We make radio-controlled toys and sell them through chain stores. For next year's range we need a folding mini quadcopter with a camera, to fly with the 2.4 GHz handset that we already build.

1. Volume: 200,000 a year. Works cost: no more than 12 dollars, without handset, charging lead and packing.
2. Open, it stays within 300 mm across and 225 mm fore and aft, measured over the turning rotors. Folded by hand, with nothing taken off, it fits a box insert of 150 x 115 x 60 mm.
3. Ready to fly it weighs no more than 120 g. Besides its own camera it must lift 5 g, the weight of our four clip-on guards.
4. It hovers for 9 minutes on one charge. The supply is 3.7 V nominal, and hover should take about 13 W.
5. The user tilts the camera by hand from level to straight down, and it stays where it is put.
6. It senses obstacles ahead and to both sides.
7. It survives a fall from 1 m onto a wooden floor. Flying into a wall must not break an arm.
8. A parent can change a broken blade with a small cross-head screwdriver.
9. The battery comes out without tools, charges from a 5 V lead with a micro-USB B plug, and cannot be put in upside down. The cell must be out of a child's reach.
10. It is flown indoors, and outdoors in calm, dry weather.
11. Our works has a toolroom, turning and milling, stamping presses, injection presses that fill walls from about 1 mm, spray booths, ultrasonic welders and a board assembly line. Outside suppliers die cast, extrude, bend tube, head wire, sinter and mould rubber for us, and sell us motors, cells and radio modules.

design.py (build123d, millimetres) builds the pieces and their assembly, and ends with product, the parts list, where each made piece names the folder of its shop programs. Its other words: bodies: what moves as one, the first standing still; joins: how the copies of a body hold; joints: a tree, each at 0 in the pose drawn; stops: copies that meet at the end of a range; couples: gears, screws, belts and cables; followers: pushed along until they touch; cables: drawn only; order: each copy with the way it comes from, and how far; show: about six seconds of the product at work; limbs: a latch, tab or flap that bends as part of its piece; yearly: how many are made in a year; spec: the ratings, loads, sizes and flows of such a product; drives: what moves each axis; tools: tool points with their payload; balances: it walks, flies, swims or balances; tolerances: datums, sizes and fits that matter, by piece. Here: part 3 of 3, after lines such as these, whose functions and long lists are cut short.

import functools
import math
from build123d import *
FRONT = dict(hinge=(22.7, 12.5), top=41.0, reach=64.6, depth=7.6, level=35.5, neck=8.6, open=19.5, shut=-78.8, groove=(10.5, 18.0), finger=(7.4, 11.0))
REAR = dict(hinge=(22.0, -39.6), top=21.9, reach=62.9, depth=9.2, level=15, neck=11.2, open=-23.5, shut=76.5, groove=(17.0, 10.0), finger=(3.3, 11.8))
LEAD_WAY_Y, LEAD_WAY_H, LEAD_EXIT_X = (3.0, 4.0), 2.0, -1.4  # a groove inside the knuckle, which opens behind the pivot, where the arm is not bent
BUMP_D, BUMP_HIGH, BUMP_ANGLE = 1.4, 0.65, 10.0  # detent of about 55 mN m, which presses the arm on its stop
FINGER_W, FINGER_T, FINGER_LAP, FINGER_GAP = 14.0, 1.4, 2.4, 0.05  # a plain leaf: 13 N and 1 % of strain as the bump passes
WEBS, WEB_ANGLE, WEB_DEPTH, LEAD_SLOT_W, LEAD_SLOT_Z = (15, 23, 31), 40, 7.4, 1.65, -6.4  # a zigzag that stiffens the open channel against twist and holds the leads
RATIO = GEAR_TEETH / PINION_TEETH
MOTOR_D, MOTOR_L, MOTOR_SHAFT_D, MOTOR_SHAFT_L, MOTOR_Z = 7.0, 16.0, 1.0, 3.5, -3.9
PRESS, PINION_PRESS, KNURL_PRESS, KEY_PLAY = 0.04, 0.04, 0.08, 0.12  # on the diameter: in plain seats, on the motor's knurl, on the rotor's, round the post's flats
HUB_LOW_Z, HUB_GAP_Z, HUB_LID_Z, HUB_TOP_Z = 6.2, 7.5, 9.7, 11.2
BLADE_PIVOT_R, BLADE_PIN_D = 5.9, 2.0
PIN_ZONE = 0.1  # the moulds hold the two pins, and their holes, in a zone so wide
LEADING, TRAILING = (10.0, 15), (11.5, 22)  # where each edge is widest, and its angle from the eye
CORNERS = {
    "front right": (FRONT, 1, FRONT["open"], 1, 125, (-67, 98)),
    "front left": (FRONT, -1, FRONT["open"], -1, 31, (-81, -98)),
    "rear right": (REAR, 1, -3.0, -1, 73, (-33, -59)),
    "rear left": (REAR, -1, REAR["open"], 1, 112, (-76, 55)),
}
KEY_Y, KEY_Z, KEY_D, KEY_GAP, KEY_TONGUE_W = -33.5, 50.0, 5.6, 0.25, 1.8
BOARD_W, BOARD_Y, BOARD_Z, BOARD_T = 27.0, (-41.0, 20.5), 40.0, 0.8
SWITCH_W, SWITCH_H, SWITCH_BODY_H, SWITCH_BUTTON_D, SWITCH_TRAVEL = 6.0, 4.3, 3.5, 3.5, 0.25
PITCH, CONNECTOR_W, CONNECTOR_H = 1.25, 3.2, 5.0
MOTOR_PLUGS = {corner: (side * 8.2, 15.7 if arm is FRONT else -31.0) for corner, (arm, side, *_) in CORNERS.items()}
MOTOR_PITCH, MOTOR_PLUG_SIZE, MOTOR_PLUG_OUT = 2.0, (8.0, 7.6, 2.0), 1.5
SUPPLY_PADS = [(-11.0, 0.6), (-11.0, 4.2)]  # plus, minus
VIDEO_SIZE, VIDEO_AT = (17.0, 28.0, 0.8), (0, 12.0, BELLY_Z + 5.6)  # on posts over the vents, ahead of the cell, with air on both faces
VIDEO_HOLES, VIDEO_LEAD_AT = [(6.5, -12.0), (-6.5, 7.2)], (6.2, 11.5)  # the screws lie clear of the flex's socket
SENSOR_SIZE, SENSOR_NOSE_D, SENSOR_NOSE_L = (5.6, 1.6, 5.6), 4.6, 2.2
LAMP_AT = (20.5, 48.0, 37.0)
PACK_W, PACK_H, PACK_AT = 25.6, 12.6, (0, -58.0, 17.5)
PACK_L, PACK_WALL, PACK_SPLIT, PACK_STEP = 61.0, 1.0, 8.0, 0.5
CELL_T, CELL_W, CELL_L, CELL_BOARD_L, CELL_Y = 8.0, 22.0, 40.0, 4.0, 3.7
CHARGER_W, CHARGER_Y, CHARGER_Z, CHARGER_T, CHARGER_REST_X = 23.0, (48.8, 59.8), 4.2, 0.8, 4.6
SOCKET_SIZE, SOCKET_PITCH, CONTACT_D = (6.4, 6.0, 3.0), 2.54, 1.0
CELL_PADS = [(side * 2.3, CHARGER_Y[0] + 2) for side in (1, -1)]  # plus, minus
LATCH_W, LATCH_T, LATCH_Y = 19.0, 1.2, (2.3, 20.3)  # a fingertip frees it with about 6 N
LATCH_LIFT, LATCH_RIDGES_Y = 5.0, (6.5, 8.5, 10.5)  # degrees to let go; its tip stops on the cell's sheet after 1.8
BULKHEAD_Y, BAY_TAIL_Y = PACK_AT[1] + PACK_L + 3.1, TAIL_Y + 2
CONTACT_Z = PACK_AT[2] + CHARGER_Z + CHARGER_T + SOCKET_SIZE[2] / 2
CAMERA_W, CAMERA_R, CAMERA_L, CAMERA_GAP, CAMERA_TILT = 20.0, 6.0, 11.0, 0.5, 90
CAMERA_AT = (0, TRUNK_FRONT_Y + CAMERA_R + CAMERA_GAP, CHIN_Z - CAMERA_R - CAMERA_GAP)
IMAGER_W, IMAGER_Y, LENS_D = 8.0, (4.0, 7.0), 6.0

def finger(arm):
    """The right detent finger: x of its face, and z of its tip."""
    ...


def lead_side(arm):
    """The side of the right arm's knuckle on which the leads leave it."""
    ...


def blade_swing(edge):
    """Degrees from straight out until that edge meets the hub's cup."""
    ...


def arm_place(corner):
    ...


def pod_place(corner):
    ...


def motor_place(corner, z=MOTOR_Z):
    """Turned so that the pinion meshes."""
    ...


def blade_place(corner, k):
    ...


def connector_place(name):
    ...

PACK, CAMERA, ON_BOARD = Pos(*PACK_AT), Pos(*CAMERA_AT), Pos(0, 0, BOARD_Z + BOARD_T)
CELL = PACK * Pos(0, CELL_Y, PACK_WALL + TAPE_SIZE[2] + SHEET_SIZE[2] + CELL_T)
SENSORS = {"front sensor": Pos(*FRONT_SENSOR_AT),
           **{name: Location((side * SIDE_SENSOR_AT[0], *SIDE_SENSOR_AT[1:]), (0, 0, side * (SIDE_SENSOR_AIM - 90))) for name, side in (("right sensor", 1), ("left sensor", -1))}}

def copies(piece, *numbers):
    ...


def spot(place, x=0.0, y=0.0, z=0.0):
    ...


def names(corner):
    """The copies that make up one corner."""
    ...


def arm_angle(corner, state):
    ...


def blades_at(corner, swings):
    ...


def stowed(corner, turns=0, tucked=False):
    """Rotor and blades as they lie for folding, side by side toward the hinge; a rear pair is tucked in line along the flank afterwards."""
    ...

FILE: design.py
def cable(d, finish, *stations):
    """stations: body, point and, at the ends, the way it runs; between them it runs toward its neighbours. A lead of several cores is drawn as one."""
    points = [Vector(station[1]) for station in stations]
    ways = [Vector(station[2]) if len(station) > 2 else (points[k + 1] - points[k]).normalized() + (points[k] - points[k - 1]).normalized() for k, station in enumerate(stations)]
    return {"d": d, "finish": finish, "through": [[station[0], [round(v, 2) for v in point], [round(v, 3) for v in way.normalized()]] for station, point, way in zip(stations, points, ways)]}


def into(name, x=0.0):
    """The last station of a cable: up into a plug under the flight board."""
    return "frame", spot(connector_place(name), x, 0, -CONNECTOR_H), (0, 0, 1)


def motor_lead(corner, way, colour):
    """From the motor's rear cap up the pod, along the arm, round the knuckle and through a slack loop to its plug, over the battery bay. way: -1 is plus."""
    arm, side, *_ = CORNERS[corner]
    place, x, body, out = arm_place(corner), arm["reach"], f"{corner} arm", side * lead_side(arm)
    rear, level, (hx, hy) = MOTOR_Z - MOTOR_L, LEAD_WAY_H / 2 - arm["depth"] + 0.42 * way, arm["hinge"]
    start = Vector(spot(place, -1, 0, -0.4)) - Vector(spot(place))
    in_arm = [(x + 2.9, way * 1.4, rear - 0.55), (x + 1.1, way * 1.6, rear + 1.3), (x + 0.3, way * 2.65, -13.5), (x - 1.6, way * 3.0, -9), (x - 5.5, way * 1.4, -6.5), (x - 11, way * 0.42, -5.6),
              *((u, way * 0.42, LEAD_SLOT_Z - 0.2) for u in (WEBS[-1] + 2, *WEBS[::-1], WEBS[0] - 2)), (9.5, out * 1.2, level + 0.2),
              *((u, out * sum(LEAD_WAY_Y) / 2, level) for u in (3.5, 1, LEAD_EXIT_X)), (LEAD_EXIT_X - 1.4, out * 4.5, level)]
    (px, py), level = MOTOR_PLUGS[corner], BOARD_Z - MOTOR_PLUG_SIZE[2] / 2
    mouth = py + MOTOR_PLUG_SIZE[1] / 2 + MOTOR_PLUG_OUT
    if arm is FRONT:
        loop = [(hx - 4, hy + 7, 34.6), (hx - 5.5, hy + 12, 34.6), (hx - 8.5, hy + 16, 35.5), (hx - 12.5, hy + 15, 37.5)]
    else:
        loop = [(hx - 4.4, hy - 7.5, 14.2), (hx - 6.4, hy - 10, 18), (14.8, hy - 9.3, 25), (14.7, hy - 9.0, 30.5), (13.9, hy - 8.7, 32.7), (11, hy - 7.5, 33.4), (6.8, hy - 2, 33), (7, py, 33), (side * px, mouth + 1, 33.2), (side * px, mouth + 4, 36)]
    return cable(0.8, f"{colour} pvc", (body, spot(place, x + 5.2, way * 1.4, rear + 0.1), start), *((body, spot(place, *p)) for p in in_arm),
                 *(("frame", (side * u, v + 0.35 * way, w + 0.3 * way)) for u, v, w in loop), ("frame", (px + way * MOTOR_PITCH / 2, mouth, level), (0, -1, 0)))


def moulded(folder, finish, material="ABS"):
    return {"folder": folder, "material": material, "finish": finish}


GREY, BLACK, UP, DOWN = "#c4c8c2 plastic", "#303236 plastic", [0, 0, 1], [0, 0, -1]
MOTOR = "coreless motor 7 x 16, knurled shaft 1 x 3.5, 3.7 V, 60000 rpm, 0.65 ohm, 1.6 A"  # the fast winding: that of 46000 rpm would barely hover
# Each motor turns against its rotor. The hands: the way the motor turns seen on its shaft, and the colours of plus and minus
HANDS = {"A": ("clockwise", "red", "blue"), "B": ("anticlockwise", "white", "black")}
SWITCH = "tactile switch 6 x 6 x 4.3, surface mount, 1.6 N"
POUCH = "lithium polymer pouch cell 802240, 3.7 V, 650 mAh, 20 C, with a 12 A protection board and its thermistor"
MOTOR_TORQUE, MOTOR_STALL, GEAR_EFFICIENCY = 0.00066, 0.0025, 0.9  # N m at 1.2 A, and stalled at 4.4 A
# Full throttle, with 0.08 ohm in the battery and 0.75 ohm in each motor's loop: 9400 rpm and 43 g a rotor on a full cell, 8600 rpm and 36 g at 3.7 V (3.2 V under load),
# 8250 rpm and 33 g at 3.5 V; that is 1.7, 1.4 and 1.3 times the 102 g as drawn. It hovers at 7200 rpm on 2.0 mN m.
ROTOR_RPM = 8600

bodies = {"frame": ["Upper shell-1"], "power key": ["Power key-1", "Switch button-1"], "camera": ["Camera top-1", "Camera bottom-1", "Camera module-1", "Camera pad-1", *copies("Camera screw", 1, 2)],
          "battery": ["Battery tray-1", "Battery lid-1", "Cell-1", "Cell tape-1", "Cell sheet-1", "Charging board-1", "Battery socket-1", "Charging socket-1"]}
connectors = [*copies("Motor connector", 1, 2, 3, 4), *copies("Two way connector", 1, 2), *copies("Three way connector", 1, 2, 3), "Four way connector-1"]
joins = [
    *([copy, "Flight board-1", "solder"] for copy in (*connectors, "Switch body-1", "Aerial-1")), ["Battery socket-1", "Charging board-1", "solder"], ["Charging socket-1", "Charging board-1", "solder"],
    ["Barometer foam-1", "Flight board-1", "glue"], ["Cell tape-1", "Battery tray-1", "glue"], ["Cell sheet-1", "Cell tape-1", "glue"], ["Cell-1", "Cell sheet-1", "glue"], ["Camera pad-1", "Camera module-1", "glue"],  # self-adhesive
    *([copy, "Upper shell-1", "glue"] for copy in (*copies("Obstacle sensor", 2, 3), *copies("Lamp", 1, 2))),  # hot melt, which peels off for a repair
    ["Obstacle sensor-1", "Nose window-1", "glue"], ["Battery plug-1", "Battery bay-1", "glue"],  # hot melt; the plug's flanges take the push and pull
    ["Battery lid-1", "Battery tray-1", "weld"],  # ultrasonic
    ["Power key-1", "Switch button-1", "rests"],  # the key floats 0.25 between the button and the shell, which holds its flange; the two are taken as one body
]
joints = [
    {"name": "camera tilt", "type": "hinge", "on": "frame", "moves": "camera", "at": list(CAMERA_AT), "axis": [-1, 0, 0], "range": [0, CAMERA_TILT], "holds_by": ["Friction ring-1", "Camera bottom-1"]},
    {"name": "power key", "type": "slide", "on": "frame", "moves": "power key", "at": [0, KEY_Y, KEY_Z], "axis": DOWN, "range": [0, SWITCH_TRAVEL], "holds_by": ["Switch button-1", "Switch body-1"]},
    {"name": "battery", "type": "slide", "on": "frame", "moves": "battery", "at": spot(PACK, 0, PACK_L / 2, PACK_H / 2), "axis": [0, -1, 0], "range": [0, PACK_L + 2], "comes_out": True,
     "after": {"battery latch": LATCH_LIFT}, "holds_by": ["battery latch", "Lower shell-1"]},
]
limbs = [{"name": "battery latch", "of": "Battery tray-1", "box": [[-LATCH_W / 2 - 0.4, LATCH_Y[0] - 0.4, -2], [LATCH_W / 2 + 0.4, LATCH_Y[1], PACK_WALL + 0.5]],
          "at": spot(PACK, 0, LATCH_Y[1], PACK_WALL / 2), "axis": [-1, 0, 0], "range": [0, LATCH_LIFT]}]
stops = [{"joint": "camera tilt", "at": 0, "between": ["Camera top-1", "Lower shell-1"]}, {"joint": "camera tilt", "at": CAMERA_TILT, "between": ["Camera bottom-1", "Lower shell-1"]},
         {"joint": "battery", "at": 0, "between": ["Battery tray-1", "Lower shell-1"]}]
couples, followers, drives, cables, groups = [], [], [], [], []
for corner, (arm, side, _, spin, _, swings) in CORNERS.items():
    n, rear = names(corner), corner.replace("front", "rear")
    shell = "Upper shell-1" if arm is FRONT else "Lower shell-1"
    bodies[f"{corner} arm"] = [n["arm"], n["cover"], *n["screws"], *n["bushes"], n["Gear cap"], n["Motor can"]]
    bodies[f"{corner} rotor"] = [n[piece] for piece in ("Main gear", "Rotor shaft", "Lower hub", "Upper hub", "Hub screw")]
    bodies[f"{corner} motor"] = [n["Motor shaft"], n["Pinion"]]
    joins += [[copy, n["arm"], "press"] for copy in (*n["bushes"], n["Motor can"])]
    joins += [[n["Gear cap"], n["arm"], "snap"], [n["Pinion"], n["Motor shaft"], "press"], [n["Rotor shaft"], n["Main gear"], "press"]]
    joins.append([n["Upper hub"], n["Lower hub"], "press"])  # this only keeps a spare rotor together: in flight the hub screw clamps both plates
    first = {**stowed(rear), f"{rear} fold": arm_angle(rear, "shut")} if arm is FRONT else {}
    joints += [
        {"name": f"{corner} fold", "type": "hinge", "on": "frame", "moves": f"{corner} arm", "at": spot(arm_place(corner), z=-arm["depth"] / 2), "axis": UP,
         "range": sorted(arm_angle(corner, state) for state in ("open", "shut")), "after": {**first, **stowed(corner)}, "lifted": True, "holds_by": [f"{corner} detent", n["arm"]]},
        {"name": f"{corner} rotor", "type": "hinge", "on": f"{corner} arm", "moves": f"{corner} rotor", "at": spot(pod_place(corner), z=-6), "axis": UP},
        {"name": f"{corner} motor", "type": "hinge", "on": f"{corner} arm", "moves": f"{corner} motor", "at": spot(motor_place(corner)), "axis": UP},
    ]
    stops += [{"joint": f"{corner} fold", "at": arm_angle(corner, state), "between": [copy, shell]}
              for state, copy in (("open", n["arm"]), ("shut", n["cover"] if arm is FRONT else n["arm"]))]
    for k, blade in enumerate(n["blades"]):  # nothing holds a blade's angle: the spin flings it out
        name, ends = f"{corner} blade {k + 1}", sorted(round(spin * swing - swings[k], 1) for swing in (blade_swing(LEADING), -blade_swing(TRAILING)))
        bodies[name] = [blade]
        joints.append({"name": name, "type": "hinge", "on": f"{corner} rotor", "moves": name, "at": spot(blade_place(corner, k)), "axis": UP, "range": ends,
                       "after": {f"{corner} blade {2 - k}": -swings[1 - k]}})
    (face, tip), y = finger(arm), arm["hinge"][1]
    root, (x0, x1) = tip + arm["finger"][1], sorted((side * (face - FINGER_T - 0.4), side * (face + 0.4)))
    limbs.append({"name": f"{corner} detent", "of": "Upper shell-1", "box": [[x0, y - FINGER_W / 2 - 0.4, tip - 0.3], [x1, y + FINGER_W / 2 + 0.4, root]],
                  "at": [side * (face - FINGER_T / 2), y, root], "axis": [0, side, 0], "range": [0, round(math.degrees(BUMP_HIGH / (root - tip - FINGER_LAP)), 1)]})
    followers.append({"joint": f"{corner} detent", "between": [f"{corner} detent", n["arm"]], "toward": -1})
    couples.append({"follows": f"{corner} motor", "drive": f"{corner} rotor", "ratio": -RATIO, "between": [n["Pinion"], n["Main gear"]]})
    drives.append({"joint": f"{corner} rotor", "by": [n["Motor can"], n["Motor shaft"]], "rated": round(MOTOR_TORQUE * RATIO * GEAR_EFFICIENCY, 4),
                   "peak": round(MOTOR_STALL * RATIO * GEAR_EFFICIENCY, 4), "speed": 6 * ROTOR_RPM, "brake": False})
    cables += [motor_lead(corner, way, colour) for way, colour in zip((-1, 1), HANDS["A" if spin > 0 else "B"][1:])]
    groups += [
        {"group": f"{corner} motor", "steps": [{"put": [n["Motor can"], n["Motor shaft"]]}, {"put": [n["Pinion"]], "from": UP, "travel": 5}]},
        {"group": f"{corner} arm", "steps": [
            {"put": [n["arm"]]}, {"put": n["bushes"][:1], "from": UP, "travel": 8}, {"put": n["bushes"][1:], "from": DOWN, "travel": 8}, {"put": [n["Main gear"]], "from": UP, "travel": 8},
            {"put": [n["Rotor shaft"]], "from": DOWN, "travel": 16}, {"put": [f"@{corner} motor"], "from": DOWN, "travel": 14}, {"put": [n["cover"]], "from": DOWN, "travel": 12},
            {"put": n["screws"], "from": DOWN, "travel": 30}, {"put": [n["Gear cap"]], "from": UP, "travel": 12}]},
        {"group": f"{corner} rotor", "steps": [
            {"put": [n["Upper hub"]]}, *({"put": [blade], "from": DOWN, "travel": 10} for blade in (n["blades"] if spin * swings[0] > 0 else n["blades"][::-1])), {"put": [n["Lower hub"]], "from": DOWN, "travel": 8}]},
    ]

# Rails: VBAT, 3.7 V from the cell through its protection board, a 10 A fuse, the battery contacts and two 22 AWG leads, 3.5 A in hover and 7.2 A at full throttle on a full cell;
#   VSW, VBAT behind the power key's latching MOSFET, 0.4 A, for the video module and the lamps; 3V0, 60 mA, from the regulator on VSW;
#   VBUS, 5 V and 0.3 A, from the micro-USB socket to the charger in the battery.
# Each motor (1.0 A in hover, 1.7 A at full throttle, 5 A stalled on a full cell) hangs on VBAT and its own 5 A low-side MOSFET, by two 28 AWG leads, cut to length, and a 6 A plug.
#   All four plugs have plus on pin 1; the motor's hand sets the direction. It has no brake or encoder.
#   A 20 milliohm shunt under each MOSFET feeds an analogue input: the controller stops all four when one draws over 2.5 A for 0.1 s, so a blocked motor takes under 2 J.
# Each obstacle sensor takes 3V0, ground and one input by a three-core lead; each lamp two leads; the video module VSW, ground and a serial pair;
#   the camera a flat flex to the video module. The power key, or the handset's stop key, drops the four gates and stops the motors.
# Only the video module's lead crosses the seam: its loop lets it be plugged in while the belly lies beside the upper shell.
for side, name in ((1, "right"), (-1, "left")):
    x, y, z = LAMP_AT
    cables += [cable(0.5, f"{colour} pvc", ("frame", (side * x + way * 1.25, y - 4, z), (0, -1, 0)), ("frame", (side * 18 + way * 0.4, 37, 36)), ("frame", (side * 8 + way * 0.4, 27, 33)),
                     ("frame", (side * 6.1 + way * 0.6, 11.2, 32.6)), into(f"{name} lamp", way * PITCH / 2)) for way, colour in ((1, "red"), (-1, "black"))]
    loop = [(15.2, -12, 32.5), (12, -15, 35), (7.5, -15.5, 34.5), (6, -12, 33), (8.5, -9.3, 32.4)]
    cables.append(cable(0.8, "grey pvc", ("frame", spot(SENSORS[f"{name} sensor"], -side * 1.6, -SENSOR_SIZE[1] / 2, SENSOR_SIZE[2] / 2), UP),
                        *(("frame", (side * u, v, w)) for u, v, w in loop), into(f"{name} sensor")))
    pad, cell_pad, pole = SUPPLY_PADS[side > 0], CELL_PADS[side > 0], "black pvc" if side > 0 else "red pvc"
    cables.append(cable(1.3, pole, ("frame", (side * SOCKET_PITCH / 2, BULKHEAD_Y + 2.8, CONTACT_Z), (0, 1, 0)), ("frame", (side * 0.8 - 4, 18 + side, CONTACT_Z + 0.5)),
                        ("frame", (-11 - side * 0.8, 17 + side, 28)), ("frame", (-11 - side * 0.8, 9, 32.6)), ("frame", (pad[0] - side * 0.4, pad[1] + 1.5, 35.5)), ("frame", (*pad, BOARD_Z), UP)))
    cables.append(cable(1.0, pole, ("battery", spot(CELL, -cell_pad[0] / 2 - side * 4, CELL_L + CELL_BOARD_L - 1, -CELL_T / 2 + 1.8), (side, 0.5, 1)),
                        ("battery", spot(PACK, cell_pad[0] / 2, cell_pad[1] - 1.5, PACK_H - 2.5)), ("battery", spot(PACK, *cell_pad, CHARGER_Z + CHARGER_T), DOWN)))
video_z = VIDEO_AT[2] + VIDEO_SIZE[2]

cables += [
    cable(0.8, "grey pvc", ("frame", spot(SENSORS["front sensor"], 0, -SENSOR_SIZE[1], 1), (0, -1, 0)), ("frame", (-1, 42, 35.5)), ("frame", (-3, 24, 34)), ("frame", (-2.8, 14, 32.6)), ("frame", (-0.8, 10.2, 32.4)), into("front sensor")),
    cable(1.0, "grey pvc", ("frame", (VIDEO_LEAD_AT[0], VIDEO_AT[1] + VIDEO_LEAD_AT[1] + 2, video_z + 0.6), (0, 1, 0)), ("frame", (10, 29.5, 16.5)), ("frame", (8, 33.5, 20.5)), ("frame", (-7, 33, 23)), ("frame", (-11, 27.5, 24.5)),
          ("frame", (-3, 24.5, 26)), ("frame", (8, 24, 27)), ("frame", (8.5, 17, 28.5)), ("frame", (2, 15.5, 31)), into("video")),
    cable(0.2, "amber plastic", ("camera", spot(CAMERA, 0, IMAGER_Y[0], 0), (0, -1, 0)), ("camera", spot(CAMERA, 0, 0, 1.5)), ("frame", spot(CAMERA, 0, -0.5, CAMERA_R + 1)), ("frame", (0, 41, 31)),
          ("frame", (0, 36.5, 29.5)), ("frame", (0, 35.5, 19)), ("frame", (0, 32, video_z + 1)), ("frame", (0, VIDEO_AT[1] + 13.5, video_z + 0.6), (0, -1, 0))),
]

order = [
    *groups,
    # The battery plug's leads are soldered to the board here; it hangs on them until the bay takes it
    {"group": "flight board", "steps": [{"put": ["Flight board-1"]}, {"put": ["Switch body-1", "Switch button-1"], "from": UP, "travel": 8}, {"put": [*connectors, "Battery plug-1"], "from": DOWN, "travel": 8},
                                        {"put": ["Aerial-1", "Barometer foam-1"], "from": UP, "travel": 8}]},
    {"group": "window", "steps": [{"put": ["Nose window-1"]}, {"put": ["Obstacle sensor-1"], "from": DOWN, "travel": 10}]},
    {"group": "camera", "steps": [{"put": ["Camera bottom-1"]}, {"put": ["Camera module-1"], "from": UP, "travel": 8}, {"put": ["Camera pad-1"], "from": UP, "travel": 5}]},
    {"group": "belly", "steps": [{"put": ["Lower shell-1"]}, {"put": ["Video module-1"], "from": UP, "travel": 30}, {"put": copies("Video screw", 1, 2), "from": UP, "travel": 30},
                                 *({"put": [f"Friction ring-{n}"], "from": [way, 0, 0], "travel": 5} for n, way in ((1, -1), (2, 1))),
                                 {"put": ["Camera top-1"], "turn": {"at": list(CAMERA_AT), "axis": [-1, 0, 0], "angle": CAMERA_TILT}, "from": [0, 1, 0], "travel": 25},
                                 {"put": ["@camera"], "from": DOWN, "travel": 18}, {"put": copies("Camera screw", 1, 2), "from": DOWN, "travel": 18}]},
    # The cell's leads are soldered to the charging board on the bench, and the two go into the tray as one tested unit
    {"group": "cell", "steps": [{"put": ["Charging board-1"]}, {"put": ["Battery socket-1", "Charging socket-1"], "from": UP, "travel": 5}, {"put": ["Cell-1"], "from": [0, -1, 0], "travel": 5}]},
    {"group": "battery", "steps": [{"put": ["Battery tray-1"]}, {"put": ["Cell tape-1"], "from": UP, "travel": 10}, {"put": ["Cell sheet-1"], "from": UP, "travel": 10}, {"put": ["@cell"], "from": UP, "travel": 10}, {"put": ["Battery lid-1"], "from": UP, "travel": 12}]},
    # All goes into the upturned upper shell, and every lead but the video module's is plugged in before the bay covers the board
    {"put": ["Upper shell-1"]},
    {"put": ["Power key-1"], "from": DOWN, "travel": 35},
    {"put": ["@flight board"], "from": DOWN, "travel": 35},
    {"put": copies("Board screw", 3, 4), "from": DOWN, "travel": 35},
    {"put": [*copies("Obstacle sensor", 2, 3), *copies("Lamp", 1, 2)], "from": DOWN, "travel": 20},
    {"put": ["@window"], "from": DOWN, "travel": 20},
    *({"put": [f"@{corner} arm"], "from": DOWN, "travel": 22} for corner in CORNERS),
    {"put": ["Battery bay-1"], "from": DOWN, "travel": 32},
    {"put": copies("Board screw", 1, 2), "from": DOWN, "travel": 35},
    {"put": ["@belly"], "from": DOWN, "travel": 35},
    {"put": [*copies("Hinge screw", 1, 2, 3, 4), *copies("Shell screw", 1, 2)], "from": DOWN, "travel": 30},
    *({"put": [f"@{corner} rotor"], "from": UP, "travel": 12} for corner in CORNERS),
    {"put": copies("Hub screw", 1, 2, 3, 4), "from": UP, "travel": 12},
    {"put": ["@battery"], "from": [0, -1, 0], "travel": PACK_L + 4},
]
show = [
    {"move": {"rear right fold": arm_angle("rear right", "open"), **{name: value for c in CORNERS for name, value in blades_at(c, (0, 0)).items()}}, "seconds": 0.8},
    {"move": {**{f"{c} rotor": CORNERS[c][3] * 1080 for c in CORNERS}, "camera tilt": 60}, "seconds": 2.2, "steady": True},
    {"move": {**{name: value for c in CORNERS for name, value in stowed(c, 3).items()}, "camera tilt": 0}, "seconds": 0.8},
    *({"move": {f"{c} fold": arm_angle(c, "shut") for c in CORNERS if CORNERS[c][0] is arm}, "seconds": 0.9} for arm in (REAR, FRONT)),
    {"move": {name: value for c in CORNERS if CORNERS[c][0] is REAR for name, value in stowed(c, 3, True).items()}, "seconds": 0.5},
]

product = {
    "name": "Folding mini camera quadcopter",
    "yearly": 200000,
    "pieces": {
        **{name: moulded(name.lower().replace(" ", "_"), GREY) for name in (
            "Upper shell", "Lower shell", "Power key", "Front right arm", "Front left arm", "Rear right arm", "Rear left arm", "Front pod cover", "Rear pod cover",
            "Camera top", "Camera bottom", "Battery bay", "Battery tray", "Battery lid")},
        "Nose window": moulded("nose_window", "#787b86 plastic", "PC"),  # smoked, clear to infrared
        "Gear cap": moulded("gear_cap", "silver paint"),
        "Pinion": moulded("pinion", "white plastic", "PA6"),
        "Main gear": moulded("main_gear", "white plastic", "acetal (POM)"),
        "Lower hub": moulded("lower_hub", BLACK),
        "Upper hub": moulded("upper_hub", BLACK),
        "Blade A": moulded("blade_a", BLACK, "PP"),
        "Blade B": moulded("blade_b", BLACK, "PP"),
        "Rotor shaft": {"folder": "rotor_shaft", "material": "stainless steel 420", "finish": "steel"},
        "Flight board": {"folder": "flight_board", "material": "FR4", "finish": "green"},
        "Charging board": {"folder": "charging_board", "material": "FR4", "finish": "green"},
        "Shell screw": {"bought": "TAPPING 1.7x6"},
        "Hinge screw": {"bought": "TAPPING 1.7x12"},
        **{name: {"bought": "TAPPING 1.4x5"} for name in ("Pod screw", "Hub screw", "Board screw", "Video screw", "Camera screw")},
        "Bush": {"bought": "flanged sintered bush 1.5 x 3 x 2, flange 4 x 0.3", "material": "sintered bronze", "finish": "bronze", "grams": 0.09},
        **{f"Motor {part} {hand}": {"bought": f"{MOTOR}, {way}, {plus} and {minus} leads", **words} for hand, (way, plus, minus) in HANDS.items() for part, words in (
            ("can", {"material": "steel, nickel plated", "finish": "nickel", "grams": 2.55}), ("shaft", {"material": "stainless steel", "finish": "steel", "grams": 0.1}))},
        "Motor connector": {"bought": "2 mm side-entry header and latching plug, 2 ways, 6 A", "material": "pa6", "finish": "black plastic", "grams": 0.16},
        "Switch body": {"bought": SWITCH, "material": "pa6", "finish": "black plastic", "grams": 0.22},
        "Switch button": {"bought": SWITCH, "material": "pom", "finish": "grey plastic", "grams": 0.03},
        "Barometer foam": {"bought": "self-adhesive open-cell foam pad 5 x 5 x 3", "material": "foam", "finish": "black foam", "grams": 0.01},
        "Aerial": {"bought": "2.4 GHz wire aerial, 30 mm", "material": "copper wire in pvc", "finish": "grey pvc", "grams": 0.03},
        **{f"{word} way connector": {"bought": f"1.25 mm header and plug, {ways} ways, 1 A", "material": "pa6", "finish": "white plastic", "grams": 0.04 * ways}
           for word, ways in (("Two", 2), ("Three", 3), ("Four", 4))},
        "Obstacle sensor": {"bought": "infrared obstacle sensor module with divided hood, 940 nm, 38 kHz, 20 degree beam, 3 V 10 mA", "material": "epoxy", "finish": "black plastic", "grams": 0.25},
        "Lamp": {"bought": "LED 3", "finish": "clear"},
        "Video module": {"bought": "Wi-Fi video module 17 x 28, 3.7 V 0.9 W, with printed aerial and two fixing holes", "material": "circuit board with shield can", "finish": "steel", "grams": 2.0},
        "Camera module": {"bought": "720p camera module 8 x 8 with lens and flex", "material": "lcp", "finish": "black plastic", "grams": 0.6},
        "Camera pad": {"bought": "self-adhesive foam pad 7 x 3 x 1.2", "material": "foam", "finish": "black foam", "grams": 0.003},
        "Friction ring": {"bought": "ORING 3x1", "material": "rubber NBR", "finish": "black rubber"},
        "Battery plug": {"bought": "battery contact plug, 2 pins at 2.54 mm, 10 A", "material": "pa6 and plated brass", "finish": "white plastic", "grams": 0.4},
        "Battery socket": {"bought": "battery contact socket, 2 ways at 2.54 mm, 10 A", "material": "pa6 and plated brass", "finish": "white plastic", "grams": 0.25},
        "Charging socket": {"bought": "micro-USB B socket, surface mount", "material": "steel, nickel plated", "finish": "nickel", "grams": 0.3},
        "Cell": {"bought": POUCH, "material": "foil pouch, lithium polymer", "finish": "silver foil", "grams": 15.2},
        "Cell tape": {"bought": "double-sided foam tape 16 x 20 x 2", "material": "foam", "finish": "white foam", "grams": 0.08},
        "Cell sheet": {"bought": "polycarbonate sheet 23.2 x 43.5 x 0.4, self-adhesive on its upper face", "material": "PC", "finish": "clear", "grams": 0.48},
    },
    "bodies": bodies, "joins": joins, "joints": joints, "limbs": limbs, "stops": stops, "couples": couples, "followers": followers,
    "drives": drives, "cables": cables, "order": order, "show": show,
    "tolerances": {name: {"features": [{"at": [way * BLADE_PIVOT_R, 0, (HUB_LOW_Z + HUB_GAP_Z) / 2], "d": d, "position": PIN_ZONE} for way in (1, -1)]}
                   for name, d in (("Upper hub", BLADE_PIN_D), ("Lower hub", BLADE_PIN_D - PRESS))},
    "tools": [{"on": "Camera module-1", "at": spot(CAMERA, 0, CAMERA_L), "payload_kg": 0.005}],  # its only load is four clip-on guards, which sit on the pods
    "balances": True,
    "spec": {"grams": 90, "volts": 3.7, "watts": 13, "run_hours": 0.15},
}
